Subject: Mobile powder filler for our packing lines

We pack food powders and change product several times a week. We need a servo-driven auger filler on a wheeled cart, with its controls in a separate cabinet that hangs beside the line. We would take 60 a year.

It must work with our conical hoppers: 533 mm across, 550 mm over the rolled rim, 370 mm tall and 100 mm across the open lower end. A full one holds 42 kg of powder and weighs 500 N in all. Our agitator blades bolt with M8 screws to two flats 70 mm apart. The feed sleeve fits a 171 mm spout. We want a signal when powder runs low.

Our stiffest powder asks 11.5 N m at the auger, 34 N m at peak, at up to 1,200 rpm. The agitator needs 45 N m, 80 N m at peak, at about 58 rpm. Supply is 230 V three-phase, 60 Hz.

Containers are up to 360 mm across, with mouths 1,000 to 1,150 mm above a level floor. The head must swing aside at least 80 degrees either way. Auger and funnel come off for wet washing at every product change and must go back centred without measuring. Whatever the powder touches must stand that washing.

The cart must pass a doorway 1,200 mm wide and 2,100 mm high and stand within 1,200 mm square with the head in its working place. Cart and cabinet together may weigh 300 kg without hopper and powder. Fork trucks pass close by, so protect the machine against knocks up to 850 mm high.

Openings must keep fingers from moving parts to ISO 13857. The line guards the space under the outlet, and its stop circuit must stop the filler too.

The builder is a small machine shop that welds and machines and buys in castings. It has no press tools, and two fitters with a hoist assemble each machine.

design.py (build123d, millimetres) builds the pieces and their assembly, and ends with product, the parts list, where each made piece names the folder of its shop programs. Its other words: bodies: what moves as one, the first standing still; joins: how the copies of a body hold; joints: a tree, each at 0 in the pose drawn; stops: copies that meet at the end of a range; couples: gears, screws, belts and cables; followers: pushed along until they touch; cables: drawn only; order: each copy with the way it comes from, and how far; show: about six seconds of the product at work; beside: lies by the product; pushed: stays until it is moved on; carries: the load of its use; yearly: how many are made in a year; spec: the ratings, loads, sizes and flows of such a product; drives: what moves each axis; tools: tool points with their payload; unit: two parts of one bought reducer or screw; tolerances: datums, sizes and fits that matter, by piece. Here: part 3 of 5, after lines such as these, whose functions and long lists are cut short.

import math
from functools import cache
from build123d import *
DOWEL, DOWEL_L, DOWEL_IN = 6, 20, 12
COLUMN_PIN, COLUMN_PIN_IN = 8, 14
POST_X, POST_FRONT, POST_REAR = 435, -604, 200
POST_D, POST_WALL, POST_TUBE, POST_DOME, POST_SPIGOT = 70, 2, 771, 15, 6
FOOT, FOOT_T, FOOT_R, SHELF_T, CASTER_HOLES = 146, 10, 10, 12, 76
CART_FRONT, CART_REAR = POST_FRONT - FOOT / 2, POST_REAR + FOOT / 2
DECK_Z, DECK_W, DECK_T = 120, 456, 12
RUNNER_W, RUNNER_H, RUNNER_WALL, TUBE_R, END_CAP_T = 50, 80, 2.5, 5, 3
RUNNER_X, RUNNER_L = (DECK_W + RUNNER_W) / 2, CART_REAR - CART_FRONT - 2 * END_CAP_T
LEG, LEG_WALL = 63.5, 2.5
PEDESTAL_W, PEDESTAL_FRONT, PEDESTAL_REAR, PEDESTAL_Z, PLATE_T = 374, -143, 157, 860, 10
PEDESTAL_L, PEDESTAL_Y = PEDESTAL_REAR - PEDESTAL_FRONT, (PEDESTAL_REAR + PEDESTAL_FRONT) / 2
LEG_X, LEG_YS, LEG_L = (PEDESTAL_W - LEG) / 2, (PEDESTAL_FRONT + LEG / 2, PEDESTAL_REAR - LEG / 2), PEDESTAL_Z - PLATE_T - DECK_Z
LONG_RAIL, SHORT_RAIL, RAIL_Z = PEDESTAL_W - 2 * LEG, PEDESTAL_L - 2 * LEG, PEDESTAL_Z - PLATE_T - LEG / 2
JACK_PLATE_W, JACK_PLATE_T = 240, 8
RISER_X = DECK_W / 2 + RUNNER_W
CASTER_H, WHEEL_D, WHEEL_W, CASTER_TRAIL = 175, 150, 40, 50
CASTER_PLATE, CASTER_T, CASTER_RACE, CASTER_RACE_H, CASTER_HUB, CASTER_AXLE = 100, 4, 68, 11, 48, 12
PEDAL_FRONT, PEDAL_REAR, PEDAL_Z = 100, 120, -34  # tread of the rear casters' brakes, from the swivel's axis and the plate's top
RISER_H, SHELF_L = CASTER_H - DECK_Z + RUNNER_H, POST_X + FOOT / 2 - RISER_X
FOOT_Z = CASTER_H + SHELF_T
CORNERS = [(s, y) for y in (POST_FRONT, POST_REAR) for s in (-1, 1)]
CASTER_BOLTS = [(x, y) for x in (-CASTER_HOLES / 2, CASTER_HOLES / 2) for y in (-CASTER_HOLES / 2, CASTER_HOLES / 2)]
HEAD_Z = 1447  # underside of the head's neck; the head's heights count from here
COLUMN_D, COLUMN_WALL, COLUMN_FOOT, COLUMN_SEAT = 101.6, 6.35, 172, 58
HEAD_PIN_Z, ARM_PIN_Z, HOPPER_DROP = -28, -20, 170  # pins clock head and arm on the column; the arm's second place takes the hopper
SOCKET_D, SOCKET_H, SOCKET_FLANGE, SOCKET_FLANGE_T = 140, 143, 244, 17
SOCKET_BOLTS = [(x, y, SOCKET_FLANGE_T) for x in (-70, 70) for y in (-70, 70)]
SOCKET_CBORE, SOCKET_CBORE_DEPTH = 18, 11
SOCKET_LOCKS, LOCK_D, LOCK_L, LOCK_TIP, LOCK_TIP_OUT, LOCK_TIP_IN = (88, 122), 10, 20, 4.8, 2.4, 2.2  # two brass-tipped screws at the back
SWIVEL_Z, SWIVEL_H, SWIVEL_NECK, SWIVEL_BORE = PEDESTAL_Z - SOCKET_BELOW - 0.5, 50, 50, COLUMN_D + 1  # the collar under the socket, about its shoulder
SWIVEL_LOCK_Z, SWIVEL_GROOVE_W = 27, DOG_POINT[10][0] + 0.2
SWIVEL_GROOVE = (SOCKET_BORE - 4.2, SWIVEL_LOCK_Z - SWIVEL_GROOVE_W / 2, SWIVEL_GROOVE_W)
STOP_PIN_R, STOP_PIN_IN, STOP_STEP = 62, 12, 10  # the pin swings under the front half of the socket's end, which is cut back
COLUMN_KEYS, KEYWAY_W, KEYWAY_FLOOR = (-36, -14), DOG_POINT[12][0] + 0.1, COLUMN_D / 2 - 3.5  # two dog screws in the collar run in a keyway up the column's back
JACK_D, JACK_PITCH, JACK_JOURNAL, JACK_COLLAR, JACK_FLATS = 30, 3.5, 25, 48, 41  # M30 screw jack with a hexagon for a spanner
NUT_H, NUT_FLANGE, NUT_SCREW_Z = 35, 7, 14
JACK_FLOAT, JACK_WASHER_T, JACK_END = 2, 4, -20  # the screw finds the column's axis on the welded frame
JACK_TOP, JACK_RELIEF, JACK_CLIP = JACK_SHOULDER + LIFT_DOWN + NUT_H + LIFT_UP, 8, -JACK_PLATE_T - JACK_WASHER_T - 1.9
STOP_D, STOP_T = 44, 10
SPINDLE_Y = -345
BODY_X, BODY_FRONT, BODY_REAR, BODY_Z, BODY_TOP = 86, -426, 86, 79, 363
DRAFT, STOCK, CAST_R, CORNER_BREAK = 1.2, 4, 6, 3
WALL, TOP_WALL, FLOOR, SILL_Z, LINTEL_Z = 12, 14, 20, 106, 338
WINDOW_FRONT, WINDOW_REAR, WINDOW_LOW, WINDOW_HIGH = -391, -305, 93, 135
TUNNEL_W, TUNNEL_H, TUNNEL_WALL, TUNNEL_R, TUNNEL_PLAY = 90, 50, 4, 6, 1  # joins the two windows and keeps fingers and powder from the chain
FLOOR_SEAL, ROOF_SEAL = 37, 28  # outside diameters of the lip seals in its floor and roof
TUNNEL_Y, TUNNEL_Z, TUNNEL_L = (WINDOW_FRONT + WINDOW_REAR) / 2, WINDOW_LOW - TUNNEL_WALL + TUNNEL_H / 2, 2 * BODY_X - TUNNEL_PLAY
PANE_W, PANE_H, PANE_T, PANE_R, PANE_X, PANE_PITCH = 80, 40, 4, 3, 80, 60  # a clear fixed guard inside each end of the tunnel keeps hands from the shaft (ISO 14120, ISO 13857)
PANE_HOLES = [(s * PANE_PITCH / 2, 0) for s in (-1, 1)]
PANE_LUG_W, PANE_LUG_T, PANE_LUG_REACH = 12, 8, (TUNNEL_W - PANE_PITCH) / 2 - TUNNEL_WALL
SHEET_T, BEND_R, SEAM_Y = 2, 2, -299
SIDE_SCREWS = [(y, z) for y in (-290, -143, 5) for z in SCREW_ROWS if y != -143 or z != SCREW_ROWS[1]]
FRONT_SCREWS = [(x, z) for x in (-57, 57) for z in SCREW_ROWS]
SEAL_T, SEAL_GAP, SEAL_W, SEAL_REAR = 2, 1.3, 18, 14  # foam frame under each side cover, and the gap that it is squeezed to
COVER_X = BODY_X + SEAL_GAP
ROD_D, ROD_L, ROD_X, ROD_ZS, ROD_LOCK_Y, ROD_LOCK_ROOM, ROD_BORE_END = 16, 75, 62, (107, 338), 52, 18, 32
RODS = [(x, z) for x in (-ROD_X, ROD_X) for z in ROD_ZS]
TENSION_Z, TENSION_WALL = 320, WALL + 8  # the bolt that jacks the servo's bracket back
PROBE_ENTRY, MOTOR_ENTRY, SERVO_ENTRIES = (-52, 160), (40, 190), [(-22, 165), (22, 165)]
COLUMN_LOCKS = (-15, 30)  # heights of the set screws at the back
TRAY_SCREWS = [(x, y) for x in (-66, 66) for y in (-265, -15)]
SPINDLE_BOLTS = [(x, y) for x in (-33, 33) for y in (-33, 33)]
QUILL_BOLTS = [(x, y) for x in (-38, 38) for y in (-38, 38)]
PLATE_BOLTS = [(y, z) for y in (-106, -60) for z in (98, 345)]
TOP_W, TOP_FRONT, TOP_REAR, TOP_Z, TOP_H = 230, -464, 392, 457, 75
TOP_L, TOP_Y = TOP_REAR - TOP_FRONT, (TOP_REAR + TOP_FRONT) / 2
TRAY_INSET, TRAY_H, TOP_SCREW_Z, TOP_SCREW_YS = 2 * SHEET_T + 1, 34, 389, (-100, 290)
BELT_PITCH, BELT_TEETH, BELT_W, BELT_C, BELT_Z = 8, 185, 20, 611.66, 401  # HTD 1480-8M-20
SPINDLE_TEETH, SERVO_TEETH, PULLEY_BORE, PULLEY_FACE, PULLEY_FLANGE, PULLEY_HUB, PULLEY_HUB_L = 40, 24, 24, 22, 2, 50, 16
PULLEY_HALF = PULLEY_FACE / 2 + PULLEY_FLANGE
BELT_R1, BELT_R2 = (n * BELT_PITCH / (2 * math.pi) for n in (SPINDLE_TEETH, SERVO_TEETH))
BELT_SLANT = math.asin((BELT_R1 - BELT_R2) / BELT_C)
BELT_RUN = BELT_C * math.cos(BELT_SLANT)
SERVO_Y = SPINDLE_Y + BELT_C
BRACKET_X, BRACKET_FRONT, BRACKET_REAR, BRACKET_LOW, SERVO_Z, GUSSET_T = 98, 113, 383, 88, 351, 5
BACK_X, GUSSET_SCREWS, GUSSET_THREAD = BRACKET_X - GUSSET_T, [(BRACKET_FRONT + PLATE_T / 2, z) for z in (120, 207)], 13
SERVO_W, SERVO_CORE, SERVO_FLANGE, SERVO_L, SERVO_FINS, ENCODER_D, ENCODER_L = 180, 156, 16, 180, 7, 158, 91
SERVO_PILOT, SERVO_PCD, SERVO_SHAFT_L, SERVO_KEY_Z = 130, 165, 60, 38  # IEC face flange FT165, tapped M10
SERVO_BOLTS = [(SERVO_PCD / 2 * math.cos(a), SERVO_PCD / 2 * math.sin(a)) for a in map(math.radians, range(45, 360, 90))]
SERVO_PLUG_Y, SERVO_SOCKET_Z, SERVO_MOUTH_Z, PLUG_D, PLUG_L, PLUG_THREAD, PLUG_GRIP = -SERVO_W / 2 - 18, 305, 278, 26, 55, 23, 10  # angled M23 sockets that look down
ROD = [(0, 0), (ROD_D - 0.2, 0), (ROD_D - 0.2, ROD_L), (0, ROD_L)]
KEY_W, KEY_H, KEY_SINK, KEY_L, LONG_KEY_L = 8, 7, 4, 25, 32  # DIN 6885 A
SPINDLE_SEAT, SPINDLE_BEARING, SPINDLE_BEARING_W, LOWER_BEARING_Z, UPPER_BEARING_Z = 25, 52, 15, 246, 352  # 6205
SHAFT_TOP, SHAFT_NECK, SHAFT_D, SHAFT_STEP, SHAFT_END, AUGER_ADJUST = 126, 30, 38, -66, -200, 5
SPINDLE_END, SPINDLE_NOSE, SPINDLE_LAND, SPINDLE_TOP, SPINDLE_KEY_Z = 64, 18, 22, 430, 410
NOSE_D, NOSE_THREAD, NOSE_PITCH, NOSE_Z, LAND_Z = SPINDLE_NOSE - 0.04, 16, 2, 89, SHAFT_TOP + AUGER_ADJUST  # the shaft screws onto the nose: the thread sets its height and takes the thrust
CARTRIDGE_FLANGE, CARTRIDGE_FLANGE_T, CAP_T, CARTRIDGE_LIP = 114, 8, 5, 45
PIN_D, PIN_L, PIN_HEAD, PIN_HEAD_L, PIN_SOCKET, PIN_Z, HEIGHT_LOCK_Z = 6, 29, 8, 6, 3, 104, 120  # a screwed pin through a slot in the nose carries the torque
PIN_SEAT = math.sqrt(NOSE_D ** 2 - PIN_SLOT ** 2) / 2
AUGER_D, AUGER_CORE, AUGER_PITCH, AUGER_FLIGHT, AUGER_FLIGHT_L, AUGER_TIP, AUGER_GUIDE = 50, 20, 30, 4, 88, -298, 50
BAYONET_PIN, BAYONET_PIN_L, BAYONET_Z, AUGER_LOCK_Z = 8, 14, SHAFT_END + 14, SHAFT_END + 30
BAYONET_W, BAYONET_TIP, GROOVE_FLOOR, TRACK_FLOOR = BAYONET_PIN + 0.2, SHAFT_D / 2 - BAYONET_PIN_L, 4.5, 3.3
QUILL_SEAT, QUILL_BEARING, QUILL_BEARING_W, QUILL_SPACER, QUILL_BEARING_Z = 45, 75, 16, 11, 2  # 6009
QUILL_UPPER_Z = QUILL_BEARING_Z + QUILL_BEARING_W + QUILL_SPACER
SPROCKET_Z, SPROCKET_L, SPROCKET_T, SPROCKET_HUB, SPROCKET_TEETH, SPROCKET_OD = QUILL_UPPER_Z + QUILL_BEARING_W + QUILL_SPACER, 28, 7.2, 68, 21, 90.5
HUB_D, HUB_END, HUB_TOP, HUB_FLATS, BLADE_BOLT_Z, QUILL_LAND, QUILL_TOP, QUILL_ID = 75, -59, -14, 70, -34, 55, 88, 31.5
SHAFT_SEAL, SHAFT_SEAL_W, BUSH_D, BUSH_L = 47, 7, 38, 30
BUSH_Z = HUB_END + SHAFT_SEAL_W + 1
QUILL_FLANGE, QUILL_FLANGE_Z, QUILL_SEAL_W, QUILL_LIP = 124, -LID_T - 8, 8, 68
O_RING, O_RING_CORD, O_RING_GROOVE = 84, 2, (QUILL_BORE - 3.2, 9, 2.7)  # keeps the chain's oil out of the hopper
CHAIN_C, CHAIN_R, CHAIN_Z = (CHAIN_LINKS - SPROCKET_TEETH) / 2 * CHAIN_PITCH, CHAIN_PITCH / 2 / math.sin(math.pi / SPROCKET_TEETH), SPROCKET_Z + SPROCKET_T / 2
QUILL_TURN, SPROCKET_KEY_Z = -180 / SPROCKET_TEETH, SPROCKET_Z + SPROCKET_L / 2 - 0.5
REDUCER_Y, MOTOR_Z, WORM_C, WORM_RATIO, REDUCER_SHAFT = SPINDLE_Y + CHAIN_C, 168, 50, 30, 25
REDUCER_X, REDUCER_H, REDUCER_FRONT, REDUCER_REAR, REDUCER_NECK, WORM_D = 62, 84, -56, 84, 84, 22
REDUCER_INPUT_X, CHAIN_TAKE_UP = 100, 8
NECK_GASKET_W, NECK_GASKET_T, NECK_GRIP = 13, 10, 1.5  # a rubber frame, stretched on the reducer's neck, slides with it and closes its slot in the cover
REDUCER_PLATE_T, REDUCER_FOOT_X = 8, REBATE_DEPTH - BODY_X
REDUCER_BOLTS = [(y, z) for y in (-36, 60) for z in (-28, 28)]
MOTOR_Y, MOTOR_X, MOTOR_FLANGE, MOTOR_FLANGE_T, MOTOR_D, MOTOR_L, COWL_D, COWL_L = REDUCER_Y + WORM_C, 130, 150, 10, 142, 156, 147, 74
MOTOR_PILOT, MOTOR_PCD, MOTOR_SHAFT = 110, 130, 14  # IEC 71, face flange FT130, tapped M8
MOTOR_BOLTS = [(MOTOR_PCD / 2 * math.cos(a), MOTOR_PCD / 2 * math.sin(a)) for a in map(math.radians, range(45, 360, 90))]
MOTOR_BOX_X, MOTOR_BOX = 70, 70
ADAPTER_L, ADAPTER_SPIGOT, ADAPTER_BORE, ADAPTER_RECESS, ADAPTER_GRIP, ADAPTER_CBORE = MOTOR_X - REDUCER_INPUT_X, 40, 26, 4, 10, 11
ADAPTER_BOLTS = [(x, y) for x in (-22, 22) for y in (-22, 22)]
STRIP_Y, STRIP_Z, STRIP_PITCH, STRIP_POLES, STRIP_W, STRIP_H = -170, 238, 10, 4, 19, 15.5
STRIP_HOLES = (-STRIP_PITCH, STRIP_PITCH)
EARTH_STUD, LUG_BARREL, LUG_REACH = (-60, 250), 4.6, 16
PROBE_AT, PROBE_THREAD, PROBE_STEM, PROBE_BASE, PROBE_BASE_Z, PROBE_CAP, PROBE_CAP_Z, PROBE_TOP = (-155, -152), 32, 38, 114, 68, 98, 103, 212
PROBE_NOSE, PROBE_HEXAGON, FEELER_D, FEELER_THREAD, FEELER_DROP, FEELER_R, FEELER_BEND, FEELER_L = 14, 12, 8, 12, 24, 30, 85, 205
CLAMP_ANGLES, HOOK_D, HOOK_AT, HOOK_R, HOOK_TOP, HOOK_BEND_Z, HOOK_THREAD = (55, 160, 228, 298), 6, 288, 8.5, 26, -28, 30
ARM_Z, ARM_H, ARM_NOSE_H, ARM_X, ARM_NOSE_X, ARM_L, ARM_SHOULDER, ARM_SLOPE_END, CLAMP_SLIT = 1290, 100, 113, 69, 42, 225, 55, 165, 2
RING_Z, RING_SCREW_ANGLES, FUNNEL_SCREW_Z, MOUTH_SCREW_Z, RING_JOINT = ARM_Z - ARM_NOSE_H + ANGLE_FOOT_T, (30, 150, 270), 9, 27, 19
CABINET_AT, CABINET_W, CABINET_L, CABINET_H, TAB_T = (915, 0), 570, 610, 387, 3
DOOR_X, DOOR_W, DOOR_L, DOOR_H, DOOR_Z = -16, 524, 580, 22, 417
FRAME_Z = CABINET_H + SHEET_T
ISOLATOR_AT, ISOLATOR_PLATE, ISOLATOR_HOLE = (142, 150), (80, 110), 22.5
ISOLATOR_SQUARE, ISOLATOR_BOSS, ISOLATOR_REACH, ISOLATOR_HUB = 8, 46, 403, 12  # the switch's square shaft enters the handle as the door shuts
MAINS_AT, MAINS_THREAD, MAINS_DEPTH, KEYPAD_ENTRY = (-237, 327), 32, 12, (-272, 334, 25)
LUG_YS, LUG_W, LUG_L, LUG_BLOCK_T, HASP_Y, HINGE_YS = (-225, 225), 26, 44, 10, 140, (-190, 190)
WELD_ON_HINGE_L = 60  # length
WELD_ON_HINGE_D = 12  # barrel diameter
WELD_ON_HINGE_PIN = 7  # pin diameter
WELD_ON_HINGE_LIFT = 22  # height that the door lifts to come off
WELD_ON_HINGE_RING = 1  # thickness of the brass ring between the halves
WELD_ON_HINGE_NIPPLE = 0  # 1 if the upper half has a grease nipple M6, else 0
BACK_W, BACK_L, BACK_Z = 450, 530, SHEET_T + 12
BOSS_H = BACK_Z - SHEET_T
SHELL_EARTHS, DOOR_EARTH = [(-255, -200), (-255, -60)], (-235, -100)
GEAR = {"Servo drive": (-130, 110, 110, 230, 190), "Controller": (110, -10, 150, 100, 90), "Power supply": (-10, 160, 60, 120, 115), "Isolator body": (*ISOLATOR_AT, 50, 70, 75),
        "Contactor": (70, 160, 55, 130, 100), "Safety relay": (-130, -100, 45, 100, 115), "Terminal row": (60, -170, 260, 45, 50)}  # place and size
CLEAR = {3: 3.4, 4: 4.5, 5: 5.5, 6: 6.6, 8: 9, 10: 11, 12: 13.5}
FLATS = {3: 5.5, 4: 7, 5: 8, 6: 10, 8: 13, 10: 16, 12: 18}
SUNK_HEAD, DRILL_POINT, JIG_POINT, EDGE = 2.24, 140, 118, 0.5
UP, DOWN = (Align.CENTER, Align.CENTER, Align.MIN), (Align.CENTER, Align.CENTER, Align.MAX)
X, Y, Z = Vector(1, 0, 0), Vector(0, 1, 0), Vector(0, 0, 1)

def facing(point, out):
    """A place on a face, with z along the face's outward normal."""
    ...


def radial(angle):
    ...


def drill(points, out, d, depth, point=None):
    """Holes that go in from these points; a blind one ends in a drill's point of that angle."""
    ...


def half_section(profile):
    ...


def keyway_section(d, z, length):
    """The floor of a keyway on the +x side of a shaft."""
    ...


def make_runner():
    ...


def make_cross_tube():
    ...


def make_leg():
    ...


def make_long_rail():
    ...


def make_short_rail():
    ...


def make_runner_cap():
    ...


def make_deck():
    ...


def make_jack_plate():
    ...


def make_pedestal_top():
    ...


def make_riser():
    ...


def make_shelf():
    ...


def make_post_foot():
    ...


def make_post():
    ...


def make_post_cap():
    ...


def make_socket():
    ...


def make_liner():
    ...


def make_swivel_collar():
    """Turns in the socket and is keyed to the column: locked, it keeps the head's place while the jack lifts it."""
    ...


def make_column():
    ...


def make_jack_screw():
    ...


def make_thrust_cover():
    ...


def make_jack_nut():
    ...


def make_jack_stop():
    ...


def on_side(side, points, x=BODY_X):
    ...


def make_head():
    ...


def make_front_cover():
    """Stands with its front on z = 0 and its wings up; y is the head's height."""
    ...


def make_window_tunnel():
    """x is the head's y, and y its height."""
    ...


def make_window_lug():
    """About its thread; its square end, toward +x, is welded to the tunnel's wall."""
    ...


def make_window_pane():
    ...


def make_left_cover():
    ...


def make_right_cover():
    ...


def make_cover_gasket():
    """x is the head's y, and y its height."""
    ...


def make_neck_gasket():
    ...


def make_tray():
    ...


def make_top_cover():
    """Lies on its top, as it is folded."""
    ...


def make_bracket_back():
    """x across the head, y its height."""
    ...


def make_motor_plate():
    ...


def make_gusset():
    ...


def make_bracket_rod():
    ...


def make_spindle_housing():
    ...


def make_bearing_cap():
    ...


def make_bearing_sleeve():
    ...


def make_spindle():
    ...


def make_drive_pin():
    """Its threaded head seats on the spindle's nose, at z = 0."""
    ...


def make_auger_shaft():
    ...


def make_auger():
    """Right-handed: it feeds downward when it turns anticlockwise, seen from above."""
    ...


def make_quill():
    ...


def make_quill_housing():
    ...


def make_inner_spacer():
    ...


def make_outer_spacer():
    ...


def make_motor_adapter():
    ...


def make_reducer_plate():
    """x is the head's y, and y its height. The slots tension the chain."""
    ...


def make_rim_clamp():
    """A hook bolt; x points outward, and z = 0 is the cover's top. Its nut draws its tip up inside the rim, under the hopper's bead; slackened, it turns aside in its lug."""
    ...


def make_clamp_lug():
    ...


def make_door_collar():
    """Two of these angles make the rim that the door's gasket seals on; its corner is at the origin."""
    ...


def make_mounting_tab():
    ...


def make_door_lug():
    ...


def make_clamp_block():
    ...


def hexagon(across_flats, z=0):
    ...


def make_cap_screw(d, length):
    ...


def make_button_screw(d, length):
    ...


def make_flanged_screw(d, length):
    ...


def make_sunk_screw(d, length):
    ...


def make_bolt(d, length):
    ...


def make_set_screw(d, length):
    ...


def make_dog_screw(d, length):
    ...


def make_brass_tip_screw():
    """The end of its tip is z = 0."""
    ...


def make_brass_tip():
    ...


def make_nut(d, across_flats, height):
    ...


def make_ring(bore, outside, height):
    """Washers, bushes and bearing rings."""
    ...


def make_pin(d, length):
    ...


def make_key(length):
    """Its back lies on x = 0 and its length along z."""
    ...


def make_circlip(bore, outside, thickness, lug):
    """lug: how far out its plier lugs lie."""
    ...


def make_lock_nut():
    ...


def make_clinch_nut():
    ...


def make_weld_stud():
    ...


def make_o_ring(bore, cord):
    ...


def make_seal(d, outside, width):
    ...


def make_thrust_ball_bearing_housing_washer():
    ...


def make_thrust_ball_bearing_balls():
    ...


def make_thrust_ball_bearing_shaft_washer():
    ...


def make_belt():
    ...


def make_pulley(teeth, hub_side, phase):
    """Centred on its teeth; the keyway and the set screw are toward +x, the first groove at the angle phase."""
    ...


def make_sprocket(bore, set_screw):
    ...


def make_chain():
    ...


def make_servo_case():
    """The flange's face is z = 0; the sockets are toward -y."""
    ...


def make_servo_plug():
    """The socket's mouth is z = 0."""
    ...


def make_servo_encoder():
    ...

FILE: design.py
def make_servo_rotor():
    with BuildPart() as rotor:
        revolve(half_section([(0, -SERVO_L - 10), (60, -SERVO_L - 10), (60, -SERVO_L - 4), (20, -SERVO_L - 4), (20, -149.5), (80, -149.5), (80, -30.5), (30, -30.5),
                              (30, BELT_Z - PULLEY_HALF - PULLEY_HUB_L - SERVO_Z), (PULLEY_BORE, BELT_Z - PULLEY_HALF - PULLEY_HUB_L - SERVO_Z), (PULLEY_BORE, SERVO_SHAFT_L), (0, SERVO_SHAFT_L)]), Axis.Z)
        extrude(keyway_section(PULLEY_BORE, SERVO_KEY_Z + 2, LONG_KEY_L), KEY_H, mode=Mode.SUBTRACT)
    return rotor.part


WORM_WHEEL_D, WORM_BEARING = 2 * WORM_C - WORM_D - 1, 42
WORM_AXIS = Plane((0, WORM_C, 0), x_dir=Y, z_dir=X)


def make_reducer_case():
    """On its output axis, at the height of the worm."""
    with BuildPart() as case:
        with Locations((0, (REDUCER_FRONT + REDUCER_REAR) / 2, 0)):
            Box(2 * REDUCER_X, REDUCER_REAR - REDUCER_FRONT, REDUCER_H)
        fillet(case.edges(), CAST_R)
        with Locations(*[facing((REDUCER_FOOT_X, y, z), X) for y, z in REDUCER_BOLTS]):
            Cylinder(10, 14, align=UP)
        with Locations((0, 0, -REDUCER_H / 2)):
            Cylinder(32, 14, align=DOWN)
        with BuildSketch(WORM_AXIS.offset(REDUCER_INPUT_X)):  # input neck
            RectangleRounded(REDUCER_NECK, REDUCER_NECK - 1, FOOT_R)
        extrude(amount=REDUCER_X - CAST_R - 1 - REDUCER_INPUT_X)
        drill([(REDUCER_INPUT_X, WORM_C, 0)], X, ADAPTER_SPIGOT, ADAPTER_RECESS)
        drill([(REDUCER_INPUT_X, WORM_C + y, z) for y, z in ADAPTER_BOLTS], X, 6, 14)
        drill([(MOTOR_X, WORM_C, 0)], X, WORM_D + 0.2, MOTOR_X + 45)
        drill([(REDUCER_FOOT_X, y, z) for y, z in REDUCER_BOLTS], -X, 8, 16)
        drill([(REDUCER_X + 10.1, WORM_C, 0)], X, WORM_BEARING + 0.2, 10.2)
        Cylinder(WORM_WHEEL_D / 2 + 1, 22, mode=Mode.SUBTRACT)
        drill([(0, 0, 32)], Z, 30.2, REDUCER_H + 10)
    return case.part


def make_reducer_worm():
    with BuildPart() as worm:
        with BuildSketch(WORM_AXIS.offset(-44)):
            Circle(WORM_D / 2)
        extrude(amount=MOTOR_X + 39)
        with BuildSketch(WORM_AXIS.offset(REDUCER_X)):
            Circle(WORM_BEARING / 2)
        extrude(amount=10)
        drill([(MOTOR_X - 5, WORM_C, 0)], X, MOTOR_SHAFT, 28)
        with Locations((MOTOR_X - 19, WORM_C, MOTOR_SHAFT / 2)):  # keyway
            Box(28, 5, 4.6, mode=Mode.SUBTRACT)
    return worm.part


def make_reducer_wheel():
    shoulder = SPROCKET_Z + SPROCKET_L - MOTOR_Z
    with BuildPart() as wheel:
        revolve(half_section([(0, shoulder - SPROCKET_L - 2), (REDUCER_SHAFT, shoulder - SPROCKET_L - 2), (REDUCER_SHAFT, shoulder), (30, shoulder), (30, -10.8), (WORM_WHEEL_D, -10.8),
                              (WORM_WHEEL_D, 10.8), (30, 10.8), (30, 31), (0, 31)]), Axis.Z)
        extrude(keyway_section(REDUCER_SHAFT, SPROCKET_KEY_Z - MOTOR_Z, KEY_L), KEY_H, mode=Mode.SUBTRACT)
    return wheel.part


def make_motor_frame():
    """The flange's face is z = 0 and the motor runs up z; the terminal box is toward +x."""
    with BuildPart() as frame:
        Cylinder(MOTOR_D / 2, MOTOR_L, align=UP)
        Cylinder(MOTOR_FLANGE / 2, 2.4 * MOTOR_FLANGE_T, align=UP)
        chamfer(frame.edges().filter_by(GeomType.CIRCLE).filter_by(lambda e: e.radius > MOTOR_D / 2 + 1).sort_by(Axis.Z)[-1], 3)
        Cylinder(MOTOR_PILOT / 2, 3.5, align=DOWN)
        with Locations((MOTOR_D / 2 + 10, 0, MOTOR_BOX_X)):
            Box(MOTOR_BOX - 10, MOTOR_BOX, MOTOR_BOX)
        drill([(x, y, 0) for x, y in MOTOR_BOLTS], -Z, 8, 16)
        drill([(0, 0, -4)], -Z, 17.2, MOTOR_L + 4)
        drill([(0, 0, 35)], -Z, 71, 90)
    return frame.part


def make_motor_cowl():
    with BuildPart() as cowl:
        Cylinder(COWL_D / 2, COWL_L, align=UP)
        fillet(cowl.edges().sort_by(Axis.Z)[-1], 14)
        with BuildSketch(Plane.XZ) as room:
            Rectangle(COWL_D / 2 - 4, COWL_L - 2, align=(Align.MIN, Align.MIN))
            fillet(room.vertices().group_by(Axis.X)[-1].sort_by(Axis.Y)[-1], 11)
        revolve(axis=Axis.Z, mode=Mode.SUBTRACT)
        drill([(0, 0, COWL_L)], Z, COWL_D - 30, 4)
    return cowl.part


def make_motor_grille():
    with BuildPart() as grille:
        with BuildSketch():
            Circle(COWL_D / 2 - 15)
            Circle(COWL_D / 2 - 19, mode=Mode.SUBTRACT)
            for radius in (44, 34, 24):  # finger guard
                Circle(radius + 0.5)
                Circle(radius - 0.5, mode=Mode.SUBTRACT)
            with PolarLocations(0, 6, angular_range=180):
                Rectangle(COWL_D - 34, 6)
            Circle(14)
        extrude(amount=3)
    return grille.part


def make_motor_rotor():
    with BuildPart() as rotor:
        revolve(half_section([(0, -30), (MOTOR_SHAFT, -30), (MOTOR_SHAFT, -4), (17, -4), (17, 35.5), (70, 35.5), (70, 124.5), (17, 124.5), (17, MOTOR_L + 20), (118, MOTOR_L + 20),
                              (118, MOTOR_L + 23), (30, MOTOR_L + 23), (30, MOTOR_L + 45), (0, MOTOR_L + 45)]), Axis.Z)
        with Locations((0, 0, MOTOR_L + 23)):  # fan
            with PolarLocations(35, 7):
                Box(44, 2, 28, align=UP)
        with Locations((0, MOTOR_SHAFT / 2, -17)):  # key
            Box(5, 4, 20)
    return rotor.part


# ================================================================ bought: casters
def caster_plate():
    with BuildSketch() as plate:
        RectangleRounded(CASTER_PLATE, CASTER_PLATE, FOOT_R)
        with Locations(*CASTER_BOLTS):
            Circle(CLEAR[8] / 2, mode=Mode.SUBTRACT)
    return plate.sketch


def caster_fork(top, trail):
    """Two legs under a crown at the height top; the axle runs along x and trails toward +y."""
    axle = WHEEL_D / 2 - CASTER_H
    with BuildPart() as fork:
        with BuildSketch(Plane.YZ):
            with Locations((trail, axle)):
                Circle(1.4 * CASTER_AXLE)
            with Locations((0, top - CASTER_RACE_H / 2)):
                Rectangle(CASTER_RACE, CASTER_RACE_H)
            make_hull()
        extrude(amount=CASTER_HUB / 2 + CASTER_T, both=True)
        with Locations((0, 0, top - CASTER_T)):
            Box(CASTER_HUB, 2 * WHEEL_D, WHEEL_D, align=DOWN, mode=Mode.SUBTRACT)
        with Locations(facing((0, trail, axle), X)):
            Cylinder(CASTER_AXLE / 2, CASTER_HUB + 2 * CASTER_T)
        for side in (X, -X):
            with BuildSketch(Plane(side * (CASTER_HUB / 2 + CASTER_T) + Vector(0, trail, axle), z_dir=side)):
                RegularPolygon(FLATS[12] / 2, 6, major_radius=False)
            extrude(amount=8)
    return fork.part


def make_rigid_fork():
    with BuildPart() as fork:
        extrude(caster_plate(), -CASTER_T)
        add(caster_fork(-CASTER_T, 0))
    return fork.part


def make_swivel_plate():
    with BuildPart() as plate:
        extrude(caster_plate(), -CASTER_T)
        with Locations((0, 0, -CASTER_T)):
            Cylinder(CASTER_RACE / 2, CASTER_RACE_H / 2 - 0.1, align=DOWN)
            Cylinder(CASTER_AXLE / 2, CASTER_RACE_H + CASTER_T + 0.1, align=DOWN)  # king pin
        with Locations((0, 0, -2 * CASTER_T - CASTER_RACE_H - 0.1)):
            Cylinder(0.8 * CASTER_AXLE, 3, align=DOWN)
    return plate.part


def make_swivel_fork():
    """With its brake's pedal up."""
    top = -CASTER_T - CASTER_RACE_H
    with BuildPart() as pedal:  # two arms past the wheel, and a tread behind it
        with BuildSketch(Plane.YZ):
            Polygon((CASTER_TRAIL, -76), (PEDAL_FRONT - CASTER_T, PEDAL_Z - CASTER_T), (PEDAL_REAR, PEDAL_Z - CASTER_T), (PEDAL_REAR, PEDAL_Z),
                    (PEDAL_FRONT - CASTER_T, PEDAL_Z), (CASTER_TRAIL, -62), align=None)
        extrude(amount=CASTER_HUB / 2 + CASTER_T, both=True)
        Box(CASTER_HUB, 2 * PEDAL_FRONT, 2 * CASTER_H, mode=Mode.SUBTRACT)
    with BuildPart() as fork:
        add(caster_fork(top, CASTER_TRAIL))
        add(pedal.part)
        with Locations((0, 0, top)):
            Cylinder(CASTER_RACE / 2, CASTER_RACE_H / 2, align=UP)
        drill([(0, 0, 0)], Z, CASTER_AXLE + 0.2, -top + CASTER_T)
    return fork.part


def make_wheel_centre():
    with BuildPart() as centre:
        Cylinder(WHEEL_D / 2 - 18, WHEEL_W - 2)
        with Locations((0, 0, WHEEL_W / 2), (0, 0, -WHEEL_W / 2)):
            Cylinder(WHEEL_D / 2 - 24, 0.7 * WHEEL_W, mode=Mode.SUBTRACT)
        Cylinder(1.3 * CASTER_AXLE, CASTER_HUB - 0.4)
        Hole(CASTER_AXLE / 2 + 0.1)
    return centre.part


def make_tyre():
    with BuildPart() as tyre:
        Cylinder(WHEEL_D / 2, WHEEL_W)
        fillet(tyre.edges().filter_by(GeomType.CIRCLE), 9)
        Hole(WHEEL_D / 2 - 18)
    return tyre.part


# ================================================================ bought: electrical
def make_level_probe():
    """The housing, which stands on the nose; its cable leaves toward +x."""
    with BuildPart() as probe:
        revolve(half_section([(0, PROBE_HEXAGON), (PROBE_STEM, PROBE_HEXAGON), (PROBE_STEM, PROBE_BASE_Z - 6), (PROBE_BASE - 14, PROBE_BASE_Z), (PROBE_BASE, PROBE_BASE_Z + 3),
                              (PROBE_BASE, PROBE_CAP_Z), (PROBE_CAP, PROBE_CAP_Z + 6), (PROBE_CAP, PROBE_TOP - 4), (PROBE_CAP - 8, PROBE_TOP), (0, PROBE_TOP)]), Axis.Z)
        with Locations(*[facing(radial(a) * (PROBE_BASE / 2 - 6) + Z * (PROBE_BASE_Z + 17), radial(a)) for a in (0, -130)]):  # gland, and a plugged second entry
            Cylinder(12, 16, align=UP)
    return probe.part


def make_probe_nose():
    """The end that the powder touches; its hexagon stands on z = 0."""
    with BuildPart() as nose:
        Cylinder(PROBE_THREAD / 2, PROBE_NOSE, align=DOWN)
        chamfer(nose.edges().sort_by(Axis.Z)[0], EDGE)
        extrude(hexagon(PROBE_STEM + 3), PROBE_HEXAGON)
        drill([(0, 0, -PROBE_NOSE)], -Z, FEELER_D, FEELER_THREAD + 2)
    return nose.part


@cache
def make_lead_socket(d, female=False):
    """Goes into a wall whose face is z = 0; keyed. One that gives out 230 V is female: its contacts lie sunk in the insulator."""
    with BuildPart() as socket:
        Cylinder(d / 2 + 2, 3, align=UP)
        Cylinder(d / 2, WALL + 4, align=DOWN)
        drill([(0, 0, 3)], Z, d - 5, 9)
        with Locations((d / 2 - 3, 0, -2)):
            Box(2, 2, 8)
        with Locations((0, 0, -6)):
            with PolarLocations(d / 5, 4, start_angle=45):
                Cylinder(d / 24, 6, align=DOWN if female else UP, mode=Mode.SUBTRACT if female else Mode.ADD)
    return socket.part


def make_terminal_strip():
    with BuildPart() as strip:
        Box(STRIP_PITCH * STRIP_POLES - 3, 5.6, 2.5, align=UP)
        with GridLocations(STRIP_PITCH, 1, STRIP_POLES, 1):
            Box(STRIP_PITCH - 6.2, STRIP_W, 7.5, align=UP)
            with GridLocations(1, STRIP_W / 2 + 3, 1, 2):
                Box(STRIP_PITCH - 3, 6.5, STRIP_H, align=UP)
        drill([(x, 0, 2.5) for x in STRIP_HOLES], Z, 3.2, 2.5)
    return strip.part


def make_earth_lug():
    with BuildPart() as lug:
        with BuildSketch():
            Circle(5.5)
            Rectangle(9, 4, align=(Align.MIN, Align.CENTER))
            Circle(3.2, mode=Mode.SUBTRACT)
        extrude(amount=1)
        with Locations(facing((8, 0, LUG_BARREL / 2), X)):
            Cylinder(LUG_BARREL / 2, LUG_REACH - 8, align=UP)
        drill([(LUG_REACH, 0, LUG_BARREL / 2)], X, 3, 5)
    return lug.part


def make_switchgear(name):
    """A unit of the cabinet's gear on its two mounting ears, with its terminals in front."""
    _, _, width, length, height = GEAR[name]
    with BuildPart() as unit:
        Box(width, length, height, align=UP)
        Box(0.6 * min(width, 60), length + 28, 3, align=UP)
        with Locations((0, length / 2, height), (0, -length / 2, height)):
            Box(width, 0.3 * length, 0.4 * height, mode=Mode.SUBTRACT)
        drill([(0, s * (length / 2 + 8), 3) for s in (-1, 1)], Z, CLEAR[4], 3)
    return unit.part


def make_isolator_plate():
    with BuildPart() as plate:
        with BuildSketch():
            RectangleRounded(*ISOLATOR_PLATE, CAST_R)
        extrude(amount=8)
        with Locations((0, 0, 8)):
            Cone(35, 32, 8, align=UP)
        Cylinder(11, SHEET_T + 10, align=DOWN)
        Hole(8.1)
    return plate.part


def make_isolator_handle():
    with BuildPart() as handle:
        Cylinder(28, 8, align=UP)
        with BuildSketch():
            SlotOverall(72, 20)
        extrude(amount=28)
        fillet(handle.faces().sort_by(Axis.Z)[-1].edges(), 4)
        Cylinder(8, ISOLATOR_BOSS, align=DOWN)
        with Locations((0, 0, -ISOLATOR_BOSS)):  # square socket for the switch's shaft
            Box(ISOLATOR_SQUARE + 0.4, ISOLATOR_SQUARE + 0.4, 20, align=UP, mode=Mode.SUBTRACT)
    return handle.part


def make_isolator_body():
    with BuildPart() as body:
        add(make_switchgear("Isolator body"))
        drill([(0, 0, GEAR["Isolator body"][-1])], Z, ISOLATOR_HUB + 0.2, 20)
    return body.part


def make_isolator_shaft():
    """The switch's rotor and extension shaft, from the switch's top."""
    with BuildPart() as shaft:
        Cylinder(ISOLATOR_HUB / 2, 20, align=DOWN)
        Box(ISOLATOR_SQUARE, ISOLATOR_SQUARE, ISOLATOR_REACH - BACK_Z - SHEET_T - GEAR["Isolator body"][-1], align=UP)
        chamfer(shaft.faces().sort_by(Axis.Z)[-1].edges(), 1)
    return shaft.part


def make_mains_inlet():
    with BuildPart() as inlet:
        revolve(half_section([(0, -MAINS_DEPTH), (MAINS_THREAD, -MAINS_DEPTH), (MAINS_THREAD, 0), (55, 0), (55, 10), (36, 14), (36, 28), (26, 28), (26, 10), (0, 10)]), Axis.Z)
        with Locations((0, 0, 10)):
            with PolarLocations(7, 4, start_angle=45):
                Cylinder(1.5, 14, align=UP)
    return inlet.part


def weld_on_hinge_helper(side):
    """Half a barrel with its rounded end; side -1 is the lower half."""
    long = (WELD_ON_HINGE_L - WELD_ON_HINGE_RING) / 2
    with BuildPart() as half:
        with Locations(Location((0, side * (WELD_ON_HINGE_L - long) / 2, WELD_ON_HINGE_D / 2), (90, 0, 0))):
            Cylinder(WELD_ON_HINGE_D / 2, long)
        fillet(half.edges().filter_by(GeomType.CIRCLE).sort_by(lambda e: side * e.center().Y)[-1], WELD_ON_HINGE_D * 0.36)
    return half.part


def make_weld_on_hinge_lower_half():
    with BuildPart() as half:
        add(weld_on_hinge_helper(-1))
        with Locations(Location((0, (WELD_ON_HINGE_LIFT - WELD_ON_HINGE_RING) / 2, WELD_ON_HINGE_D / 2), (90, 0, 0))):
            Cylinder(WELD_ON_HINGE_PIN / 2, WELD_ON_HINGE_LIFT + WELD_ON_HINGE_RING)
        chamfer(half.edges().filter_by(GeomType.CIRCLE).sort_by(Axis.Y)[-1], WELD_ON_HINGE_PIN * 0.15)
    return half.part


def make_weld_on_hinge_upper_half():
    with BuildPart() as half:
        add(weld_on_hinge_helper(1))
        with Locations(Location((0, WELD_ON_HINGE_LIFT / 2, WELD_ON_HINGE_D / 2), (90, 0, 0))):
            Cylinder(WELD_ON_HINGE_PIN / 2 + 0.1, WELD_ON_HINGE_LIFT + 2, mode=Mode.SUBTRACT)
        if WELD_ON_HINGE_NIPPLE:
            with Locations((0, WELD_ON_HINGE_L / 4, WELD_ON_HINGE_D - 0.5)):
                Cylinder(3.8, 3.5, align=(Align.CENTER, Align.CENTER, Align.MIN))
                Cylinder(2.2, 8, align=(Align.CENTER, Align.CENTER, Align.MIN))
                with Locations((0, 0, 7)):
                    Cylinder(3.2, 2.5, align=(Align.CENTER, Align.CENTER, Align.MIN))
                Cylinder(1, 20, mode=Mode.SUBTRACT)  # the grease's way to the pin
    return half.part


def make_weld_on_hinge_ring():
    with BuildPart() as ring:
        with Locations(Location((0, 0, WELD_ON_HINGE_D / 2), (90, 0, 0))):
            Cylinder(WELD_ON_HINGE_D / 2, WELD_ON_HINGE_RING - 0.04)
            Cylinder(WELD_ON_HINGE_PIN / 2 + 0.1, WELD_ON_HINGE_RING, mode=Mode.SUBTRACT)
    return ring.part


def make_weld_boss():
    with BuildPart() as boss:
        Cylinder(7, BOSS_H, align=UP)
        drill([(0, 0, BOSS_H)], Z, 6, 10)
    return boss.part


# ================================================================ places
HEAD = Pos(0, 0, HEAD_Z)
SPINDLE_AXIS = HEAD * Pos(0, SPINDLE_Y, 0)
QUILL_AXIS = SPINDLE_AXIS * Rot(0, 0, QUILL_TURN)
SERVO = HEAD * Pos(0, SERVO_Y, SERVO_Z)
REDUCER = HEAD * Pos(0, REDUCER_Y, MOTOR_Z)
MOTOR = HEAD * Location(Plane((MOTOR_X, MOTOR_Y, MOTOR_Z), x_dir=Y, z_dir=X))
ADAPTER = MOTOR * Pos(0, 0, -ADAPTER_L)
PROBE_TURN = 45
PROBE = SPINDLE_AXIS * Pos(*PROBE_AT, 0)
ARM = Pos(0, 0, ARM_Z)
SWIVEL_AT = Pos(0, 0, SWIVEL_Z)
RING = Pos(0, SPINDLE_Y, RING_Z)
CABINET = Pos(*CABINET_AT, TAB_T)
ALONG_X, ALONG_Y, SIDEWAYS = Location(Plane.YZ), Rot(90, 0, 0), HEAD * Location(Plane.YZ)
PANE_SEATS = [HEAD * Location(Plane((s * PANE_X, TUNNEL_Y, TUNNEL_Z), x_dir=Y * s, z_dir=X * s)) for s in (-1, 1)]
SPINDLE_PHASE = 180 - math.degrees(BELT_SLANT) + 180 / SPINDLE_TEETH
SERVO_PHASE = 180 - math.degrees(BELT_SLANT + (BELT_PITCH / 2 - BELT_RUN) % BELT_PITCH / BELT_R2)
KEY_TOP = KEY_H - KEY_SINK
HINGES = [CABINET * Pos(DOOR_X - DOOR_W / 2 - WELD_ON_HINGE_D / 2, y, FRAME_Z) for y in HINGE_YS]
DOOR_PIVOT = HINGES[0].position + Z * WELD_ON_HINGE_D / 2
EARTH_BOSSES = [*[CABINET * Pos(*p, SHEET_T) * Rot(0, 0, -90) for p in SHELL_EARTHS], CABINET * Location(Plane((*DOOR_EARTH, DOOR_Z - SHEET_T), x_dir=-Y, z_dir=-Z))]
EARTH_POINTS = [SIDEWAYS * Pos(*EARTH_STUD, REDUCER_FOOT_X - REDUCER_PLATE_T) * Rot(180, 0, 0), *[place * Pos(0, 0, BOSS_H) for place in EARTH_BOSSES]]


def both_sides(points, x):
    return [HEAD * facing(p, X * side) for side in (-1, 1) for p in on_side(side, points, x)]


def leftward(point, x):
    return SIDEWAYS * Pos(*point, x) * Rot(180, 0, 0)


def rim_clamp_place(angle):
    return SPINDLE_AXIS * Rot(0, 0, angle) * Pos(HOOK_AT, 0, 0)


def cabinet_wall(side, y, z, inside=False):
    return CABINET * facing((side * (CABINET_W / 2 - inside * SHEET_T), y, z), X * (-side if inside else side))


if __name__ == "__main__":
    runner, runner_cap, cross_tube, leg, long_rail, short_rail = make_runner(), make_runner_cap(), make_cross_tube(), make_leg(), make_long_rail(), make_short_rail()
    riser, shelf, post_foot, post, post_cap = make_riser(), make_shelf(), make_post_foot(), make_post(), make_post_cap()
    rigid_fork, swivel_plate, swivel_fork, wheel_centre, tyre = make_rigid_fork(), make_swivel_plate(), make_swivel_fork(), make_wheel_centre(), make_tyre()
    gusset, rod, inner_spacer, rim_clamp, clamp_lug, cover_gasket = make_gusset(), make_bracket_rod(), make_inner_spacer(), make_rim_clamp(), make_clamp_lug(), make_cover_gasket()
    column_lock, brass_tip, servo_plug = make_brass_tip_screw(), make_brass_tip(), make_servo_plug()
    window_lug, window_pane, pane_screw = make_window_lug(), make_window_pane(), make_flanged_screw(4, 10)
    column_locks = [facing((0, COLUMN_D / 2, PEDESTAL_Z + z), Y) for z in SOCKET_LOCKS]
    collar, tab, lug, block, weld_boss = make_door_collar(), make_mounting_tab(), make_door_lug(), make_clamp_block(), make_weld_boss()
    hinge_pin, hinge_ring, hinge_eye = make_weld_on_hinge_lower_half(), make_weld_on_hinge_ring(), make_weld_on_hinge_upper_half()
    washer, earth_lug, lock_nut, clinch_nut, weld_stud = make_ring(8.4, 16, 1.6), make_earth_lug(), make_lock_nut(), make_clinch_nut(), make_weld_stud()
    wheels = [Pos(s * POST_X, y + CASTER_TRAIL * (y == POST_REAR), WHEEL_D / 2) * ALONG_X for s, y in CORNERS]
    caster_bolts = [(s * POST_X + a, y + b) for s, y in CORNERS for a, b in CASTER_BOLTS]
    plate_outside = REDUCER_FOOT_X - REDUCER_PLATE_T
    assembly = Compound(children=[
        *[Pos(s * RUNNER_X, (CART_FRONT + CART_REAR) / 2, DECK_Z - RUNNER_H / 2) * ALONG_Y * runner for s in (-1, 1)],  # Runner
        *[Pos(s * RUNNER_X, y, DECK_Z - RUNNER_H / 2) * ALONG_Y * runner_cap for y in (CART_FRONT + END_CAP_T, CART_REAR) for s in (-1, 1)],  # Runner cap
        *[Pos(0, y, DECK_Z - LEG / 2) * ALONG_X * cross_tube for y in LEG_YS],  # Cross tube
        Pos(0, (CART_FRONT + PEDESTAL_FRONT) / 2, DECK_Z - DECK_T) * make_deck(),  # Deck-1
        Pos(0, 0, DECK_Z - JACK_PLATE_T) * make_jack_plate(),  # Jack plate-1
        *[Pos(s * LEG_X, y, DECK_Z + LEG_L / 2) * Rot(0, 0, 180 * (y < 0)) * leg for y in LEG_YS for s in (-1, 1)],  # Leg
        *[Pos(0, y, RAIL_Z) * ALONG_X * long_rail for y in LEG_YS],  # Long rail
        *[Pos(s * LEG_X, PEDESTAL_Y, RAIL_Z) * ALONG_Y * short_rail for s in (-1, 1)],  # Short rail
        Pos(0, 0, PEDESTAL_Z - PLATE_T) * make_pedestal_top(),  # Pedestal top-1
        *[Pos(s * RISER_X, y, CASTER_H - RISER_H / 2) * Rot(0, 90 * s, 0) * riser for s, y in CORNERS],  # Riser
        *[Pos(s * POST_X, y, CASTER_H) * Rot(0, 0, 90 - 90 * s) * shelf for s, y in CORNERS],  # Shelf
        *[Pos(s * POST_X, y, FOOT_Z) * post_foot for s, y in CORNERS],  # Post foot
        *[Pos(s * POST_X, y, FOOT_Z + FOOT_T) * post for s, y in CORNERS],  # Post
        *[Pos(s * POST_X, y, FOOT_Z + FOOT_T + POST_TUBE) * post_cap for s, y in CORNERS],  # Post cap
        *[Pos(s * POST_X, POST_FRONT, CASTER_H) * rigid_fork for s in (-1, 1)],  # Rigid fork
        *[Pos(s * POST_X, POST_REAR, CASTER_H) * swivel_plate for s in (-1, 1)],  # Swivel plate
        *[Pos(s * POST_X, POST_REAR, CASTER_H) * swivel_fork for s in (-1, 1)],  # Swivel fork
        *[place * wheel_centre for place in wheels[:2]],  # Front wheel
        *[place * tyre for place in wheels[:2]],  # Front tyre
        *[place * wheel_centre for place in wheels[2:]],  # Rear wheel
        *[place * tyre for place in wheels[2:]],  # Rear tyre
        *[Pos(x, y, FOOT_Z + FOOT_T) * make_sunk_screw(8, 40) for x, y in caster_bolts],  # Caster screw
        *[facing((x, y, CASTER_H - CASTER_T), -Z) * lock_nut for x, y in caster_bolts],  # Caster nut
        Pos(0, 0, PEDESTAL_Z) * make_socket(),  # Socket-1
        Pos(0, 0, PEDESTAL_Z + SOCKET_H) * make_liner(),  # Liner-1
        *[Pos(x, y, PEDESTAL_Z + z - SOCKET_CBORE_DEPTH) * make_cap_screw(10, 16) for x, y, z in SOCKET_BOLTS],  # Socket screw
        *[place * column_lock for place in column_locks],  # Column lock
        *[place * brass_tip for place in column_locks],  # Column lock tip
        SWIVEL_AT * make_swivel_collar(),  # Swivel collar-1
        SWIVEL_AT * Pos(0, -STOP_PIN_R, -STOP_PIN_IN) * make_pin(COLUMN_PIN, DOWEL_L),  # Stop pin-1
        SWIVEL_AT * facing((0, SWIVEL_GROOVE[0] / 2 + 16, SWIVEL_LOCK_Z), Y) * make_dog_screw(10, 16),  # Swivel lock-1
        *[SWIVEL_AT * facing((0, KEYWAY_FLOOR + 0.3 + 20, z), Y) * make_dog_screw(12, 20) for z in COLUMN_KEYS],  # Column key
        Pos(0, 0, DECK_Z) * make_thrust_ball_bearing_housing_washer(),  # Thrust seat-1
        Pos(0, 0, DECK_Z) * make_thrust_ball_bearing_balls(),  # Thrust balls-1
        Pos(0, 0, DECK_Z) * make_thrust_ball_bearing_shaft_washer(),  # Thrust race-1
        Pos(0, 0, DECK_Z) * make_thrust_cover(),  # Thrust cover-1
        Pos(0, 0, DECK_Z) * make_jack_screw(),  # Jack screw-1
        Pos(0, 0, DECK_Z + JACK_CLIP + 1.25) * make_ring(JACK_JOURNAL, 44, JACK_WASHER_T),  # Jack washer-1
        Pos(0, 0, DECK_Z + JACK_CLIP + 0.05) * make_circlip(23.9, 29.5, 1.2, 14.8),  # Jack circlip-1
        Pos(0, 0, DECK_Z + JACK_TOP) * make_jack_stop(),  # Jack stop-1
        Pos(0, 0, DECK_Z + JACK_TOP + STOP_T) * make_bolt(10, 25),  # Stop bolt-1

        Pos(0, 0, COLUMN_FOOT) * make_jack_nut(),  # Jack nut-1
        Pos(0, 0, COLUMN_FOOT) * make_column(),  # Column-1
        *[facing(side * COLUMN_D / 2 + Z * (COLUMN_FOOT + NUT_SCREW_Z), side) * make_button_screw(6, 16) for side in (-Y, Y)],  # Nut screw
        HEAD * make_head(),  # Head-1
        *[HEAD * facing((0, COLUMN_D / 2 + 16, z), Y) * make_set_screw(12, 16) for z in COLUMN_LOCKS],  # Head lock
        *[facing((0, -COLUMN_D / 2 - COLUMN_PIN_IN, z), Y) * make_pin(COLUMN_PIN, DOWEL_L) for z in (HEAD_Z + HEAD_PIN_Z, ARM_Z + ARM_PIN_Z)],  # Column pin
        HEAD * Location(Plane((0, BODY_FRONT - SHEET_T, 0), x_dir=-X, z_dir=Y)) * make_front_cover(),  # Front cover-1
        SIDEWAYS * Pos(TUNNEL_Y, TUNNEL_Z, 0) * make_window_tunnel(),  # Window tunnel-1
        *[seat * Pos(x, y, -PANE_LUG_T) * Rot(0, 0, 180 * (x < 0)) * window_lug for seat in PANE_SEATS for x, y in PANE_HOLES],  # Window lug
        *[seat * window_pane for seat in PANE_SEATS],  # Window pane
        *[seat * Pos(x, y, PANE_T) * pane_screw for seat in PANE_SEATS for x, y in PANE_HOLES],  # Pane screw
        SPINDLE_AXIS * facing((0, 0, WINDOW_LOW), -Z) * make_seal(SHAFT_NECK, FLOOR_SEAL, TUNNEL_WALL),  # Floor seal-1
        SPINDLE_AXIS * Pos(0, 0, WINDOW_HIGH) * make_seal(SPINDLE_LAND, ROOF_SEAL, TUNNEL_WALL),  # Roof seal-1
        SIDEWAYS * Pos(0, 0, -COVER_X - SHEET_T) * make_left_cover(),  # Left cover-1
        SIDEWAYS * Pos(0, 0, COVER_X) * make_right_cover(),  # Right cover-1
        *[SIDEWAYS * Pos(0, 0, x) * cover_gasket for x in (-COVER_X, COVER_X - SEAL_T)],  # Cover gasket
        SIDEWAYS * Pos(MOTOR_Y, MOTOR_Z, COVER_X - NECK_GASKET_T) * make_neck_gasket(),  # Neck gasket-1
        *[place * make_button_screw(4, 10) for place in both_sides(SIDE_SCREWS, COVER_X + SHEET_T)],  # Side screw
        *[HEAD * facing((x, BODY_FRONT - SHEET_T, z), -Y) * make_button_screw(4, 10) for x, z in FRONT_SCREWS],  # Front screw
        HEAD * Pos(0, TOP_Y, BODY_TOP) * make_tray(),  # Tray-1
        *[HEAD * Pos(x, y, BODY_TOP + SHEET_T) * make_button_screw(6, 12) for x, y in TRAY_SCREWS],  # Tray screw
        *[place * Rot(180, 0, 0) * clinch_nut for place in both_sides([(y, TOP_SCREW_Z) for y in TOP_SCREW_YS], (TOP_W - TRAY_INSET) / 2 - SHEET_T)],  # Tray nut
        HEAD * Pos(0, TOP_Y, TOP_Z) * Rot(0, 180, 0) * make_top_cover(),  # Top cover-1
        *[place * make_button_screw(4, 8) for place in both_sides([(y, TOP_SCREW_Z) for y in TOP_SCREW_YS], TOP_W / 2)],  # Top screw
        HEAD * Pos(0, BRACKET_FRONT + PLATE_T, 0) * ALONG_Y * make_bracket_back(),  # Bracket back-1
        SERVO * make_motor_plate(),  # Motor plate-1
        *[SIDEWAYS * Pos(0, 0, x) * gusset for x in (-BRACKET_X, BRACKET_X - GUSSET_T)],  # Gusset
        *[place * make_button_screw(5, 16) for place in both_sides(GUSSET_SCREWS, BRACKET_X)],  # Gusset screw
        HEAD * facing((0, BRACKET_FRONT - 5.3, TENSION_Z), Y) * make_bolt(8, 40),  # Tension bolt-1
        HEAD * facing((0, BODY_REAR, TENSION_Z), Y) * make_nut(8, FLATS[8], 6.8),  # Tension nut-1
        *[HEAD * facing((x, BRACKET_FRONT - ROD_L, z), Y) * rod for x, z in RODS],  # Bracket rod
        *[HEAD * facing((x, BRACKET_FRONT + PLATE_T, z), Y) * make_cap_screw(8, 25) for x, z in RODS],  # Rod screw
        *[place * make_bolt(8, 20) for place in both_sides([(ROD_LOCK_Y, z) for z in ROD_ZS], ROD_X + ROD[1][0] / 2 + 20)],  # Rod lock
        SERVO * make_servo_case(),  # Servo case-1
        SERVO * Pos(0, 0, -SERVO_L) * make_servo_encoder(),  # Servo encoder-1
        SERVO * make_servo_rotor(),  # Servo rotor-1
        *[HEAD * Pos(x, SERVO_Y + SERVO_PLUG_Y, SERVO_MOUTH_Z) * servo_plug for x, _ in SERVO_ENTRIES],  # Servo plug
        *[SERVO * Pos(x, y, PLATE_T) * make_sunk_screw(10, 25) for x, y in SERVO_BOLTS],  # Servo screw
        SERVO * Pos(PULLEY_BORE / 2 - KEY_SINK, 0, SERVO_KEY_Z + 2) * make_key(LONG_KEY_L),  # Pulley key-1
        HEAD * Pos(0, SERVO_Y, BELT_Z) * make_pulley(SERVO_TEETH, -1, SERVO_PHASE),  # Servo pulley-1
        HEAD * facing((PULLEY_BORE / 2 + KEY_TOP + 10, SERVO_Y, BELT_Z - PULLEY_HALF - PULLEY_HUB_L / 2), X) * make_set_screw(6, 10),  # Pulley screw-1
        SPINDLE_AXIS * Pos(0, 0, BELT_Z - BELT_W / 2) * Rot(0, 0, 90) * make_belt(),  # Belt-1
        SPINDLE_AXIS * Pos(PULLEY_BORE / 2 - KEY_SINK, 0, SPINDLE_KEY_Z) * make_key(LONG_KEY_L),  # Pulley key-2
        SPINDLE_AXIS * Pos(0, 0, BELT_Z) * make_pulley(SPINDLE_TEETH, 1, SPINDLE_PHASE),  # Spindle pulley-1
        SPINDLE_AXIS * facing((PULLEY_BORE / 2 + KEY_TOP + 10, 0, BELT_Z + PULLEY_HALF + PULLEY_HUB_L / 2), X) * make_set_screw(6, 10),  # Pulley screw-2
        SPINDLE_AXIS * Pos(0, 0, BODY_TOP) * make_spindle_housing(),  # Spindle housing-1
        SPINDLE_AXIS * Pos(0, 0, BODY_TOP + CARTRIDGE_FLANGE_T) * make_bearing_cap(),  # Bearing cap-1
        *[SPINDLE_AXIS * Pos(x, y, BODY_TOP + CARTRIDGE_FLANGE_T + CAP_T) * make_cap_screw(8, 25) for x, y in SPINDLE_BOLTS],  # Cartridge screw
        *[SPINDLE_AXIS * Pos(0, 0, z) * make_ring(34.1, SPINDLE_BEARING, SPINDLE_BEARING_W) for z in (LOWER_BEARING_Z, UPPER_BEARING_Z)],  # Spindle bearing outer
        *[SPINDLE_AXIS * Pos(0, 0, z) * make_ring(SPINDLE_SEAT, 33.6, SPINDLE_BEARING_W) for z in (LOWER_BEARING_Z, UPPER_BEARING_Z)],  # Spindle bearing inner
        SPINDLE_AXIS * Pos(0, 0, LOWER_BEARING_Z + SPINDLE_BEARING_W) * make_bearing_sleeve(),  # Bearing sleeve-1
        SPINDLE_AXIS * make_spindle(),  # Spindle-1
        SPINDLE_AXIS * facing((PIN_SEAT, 0, PIN_Z), X) * make_drive_pin(),  # Drive pin-1
        SPINDLE_AXIS * make_auger_shaft(),  # Auger shaft-1
        SPINDLE_AXIS * facing((NOSE_D / 2 + 6, 0, HEIGHT_LOCK_Z), X) * make_set_screw(6, 6),  # Height lock-1
        SPINDLE_AXIS * Pos(0, 0, AUGER_TIP) * make_auger(),  # Auger-1
        SPINDLE_AXIS * facing((0, BAYONET_TIP, BAYONET_Z), Y) * make_pin(BAYONET_PIN, BAYONET_PIN_L),  # Bayonet pin-1
        SPINDLE_AXIS * facing((GROOVE_FLOOR + 12, 0, AUGER_LOCK_Z), X) * make_set_screw(8, 12),  # Auger lock-1
        SPINDLE_AXIS * make_quill_housing(),  # Quill housing-1
        SPINDLE_AXIS * Pos(0, 0, O_RING_GROOVE[1] + O_RING_GROOVE[2] / 2) * make_o_ring(O_RING, O_RING_CORD),  # Housing O-ring-1
        *[SPINDLE_AXIS * facing((x, y, QUILL_FLANGE_Z), -Z) * make_button_screw(6, 20) for x, y in QUILL_BOLTS],  # Quill screw
        *[SPINDLE_AXIS * Pos(0, 0, z) * make_ring(56, QUILL_BEARING, QUILL_BEARING_W) for z in (QUILL_BEARING_Z, QUILL_UPPER_Z)],  # Quill bearing outer
        *[SPINDLE_AXIS * Pos(0, 0, z) * make_ring(QUILL_SEAT, 55.5, QUILL_BEARING_W) for z in (QUILL_BEARING_Z, QUILL_UPPER_Z)],  # Quill bearing inner
        SPINDLE_AXIS * Pos(0, 0, QUILL_BEARING_Z + QUILL_BEARING_W) * make_outer_spacer(),  # Outer spacer-1
        *[SPINDLE_AXIS * Pos(0, 0, z + QUILL_BEARING_W) * inner_spacer for z in (QUILL_BEARING_Z, QUILL_UPPER_Z)],  # Inner spacer
        SPINDLE_AXIS * Pos(0, 0, QUILL_BEARING_Z - 2.5) * make_circlip(67, 78, 2.5, 33.5),  # Housing circlip-1
        SPINDLE_AXIS * Pos(0, 0, QUILL_FLANGE_Z) * make_seal(QUILL_LAND, QUILL_BEARING, QUILL_SEAL_W),  # Quill seal-1
        QUILL_AXIS * make_quill(),  # Quill-1
        SPINDLE_AXIS * Pos(0, 0, BUSH_Z) * make_ring(SHAFT_NECK, BUSH_D, BUSH_L),  # Quill bush-1
        SPINDLE_AXIS * Pos(0, 0, BUSH_Z - SHAFT_SEAL_W) * make_seal(SHAFT_NECK, SHAFT_SEAL, SHAFT_SEAL_W),  # Shaft seal-1
        QUILL_AXIS * Pos(QUILL_SEAT / 2 - KEY_SINK, 0, SPROCKET_KEY_Z) * make_key(KEY_L),  # Sprocket key-1
        QUILL_AXIS * Pos(0, 0, SPROCKET_Z) * make_sprocket(QUILL_SEAT, False),  # Quill sprocket-1
        QUILL_AXIS * Pos(0, 0, SPROCKET_Z + SPROCKET_L) * make_circlip(42.5, 51, 1.75, 25.5),  # Quill circlip-1
        HEAD * Pos(0, REDUCER_Y, CHAIN_Z) * Rot(0, 0, -90) * make_chain(),  # Chain-1
        HEAD * Pos(REDUCER_SHAFT / 2 - KEY_SINK, REDUCER_Y, SPROCKET_KEY_Z) * make_key(KEY_L),  # Sprocket key-2
        HEAD * Pos(0, REDUCER_Y, SPROCKET_Z) * make_sprocket(REDUCER_SHAFT, True),  # Drive sprocket-1
        HEAD * facing((0, REDUCER_Y + REDUCER_SHAFT / 2 + 16, SPROCKET_Z + SPROCKET_L - 9), Y) * make_set_screw(6, 16),  # Sprocket screw-1
        REDUCER * make_reducer_case(),  # Reducer case-1
        REDUCER * make_reducer_worm(),  # Reducer worm-1
        REDUCER * make_reducer_wheel(),  # Reducer wheel-1
        ADAPTER * make_motor_adapter(),  # Motor adapter-1
        *[ADAPTER * Pos(x, y, ADAPTER_GRIP) * make_cap_screw(6, 20) for x, y in ADAPTER_BOLTS],  # Adapter screw
        MOTOR * make_motor_frame(),  # Motor frame-1
        MOTOR * make_motor_rotor(),  # Motor rotor-1
        MOTOR * Pos(0, 0, MOTOR_L) * make_motor_cowl(),  # Motor cowl-1
        MOTOR * Pos(0, 0, MOTOR_L + COWL_L - 2) * make_motor_grille(),  # Motor grille-1
        *[MOTOR * facing((x, y, -MOTOR_FLANGE_T), -Z) * make_bolt(8, 20) for x, y in MOTOR_BOLTS],  # Motor bolt
        SIDEWAYS * Pos(0, 0, plate_outside) * make_reducer_plate(),  # Reducer plate-1
        *[REDUCER * facing((plate_outside, y, z), -X) * make_bolt(8, 20) for y, z in REDUCER_BOLTS],  # Reducer bolt
        *[HEAD * facing((plate_outside, y, z), -X) * washer for y, z in PLATE_BOLTS],  # Plate washer
        *[HEAD * facing((plate_outside - 1.6, y, z), -X) * make_bolt(8, 20) for y, z in PLATE_BOLTS],  # Plate bolt
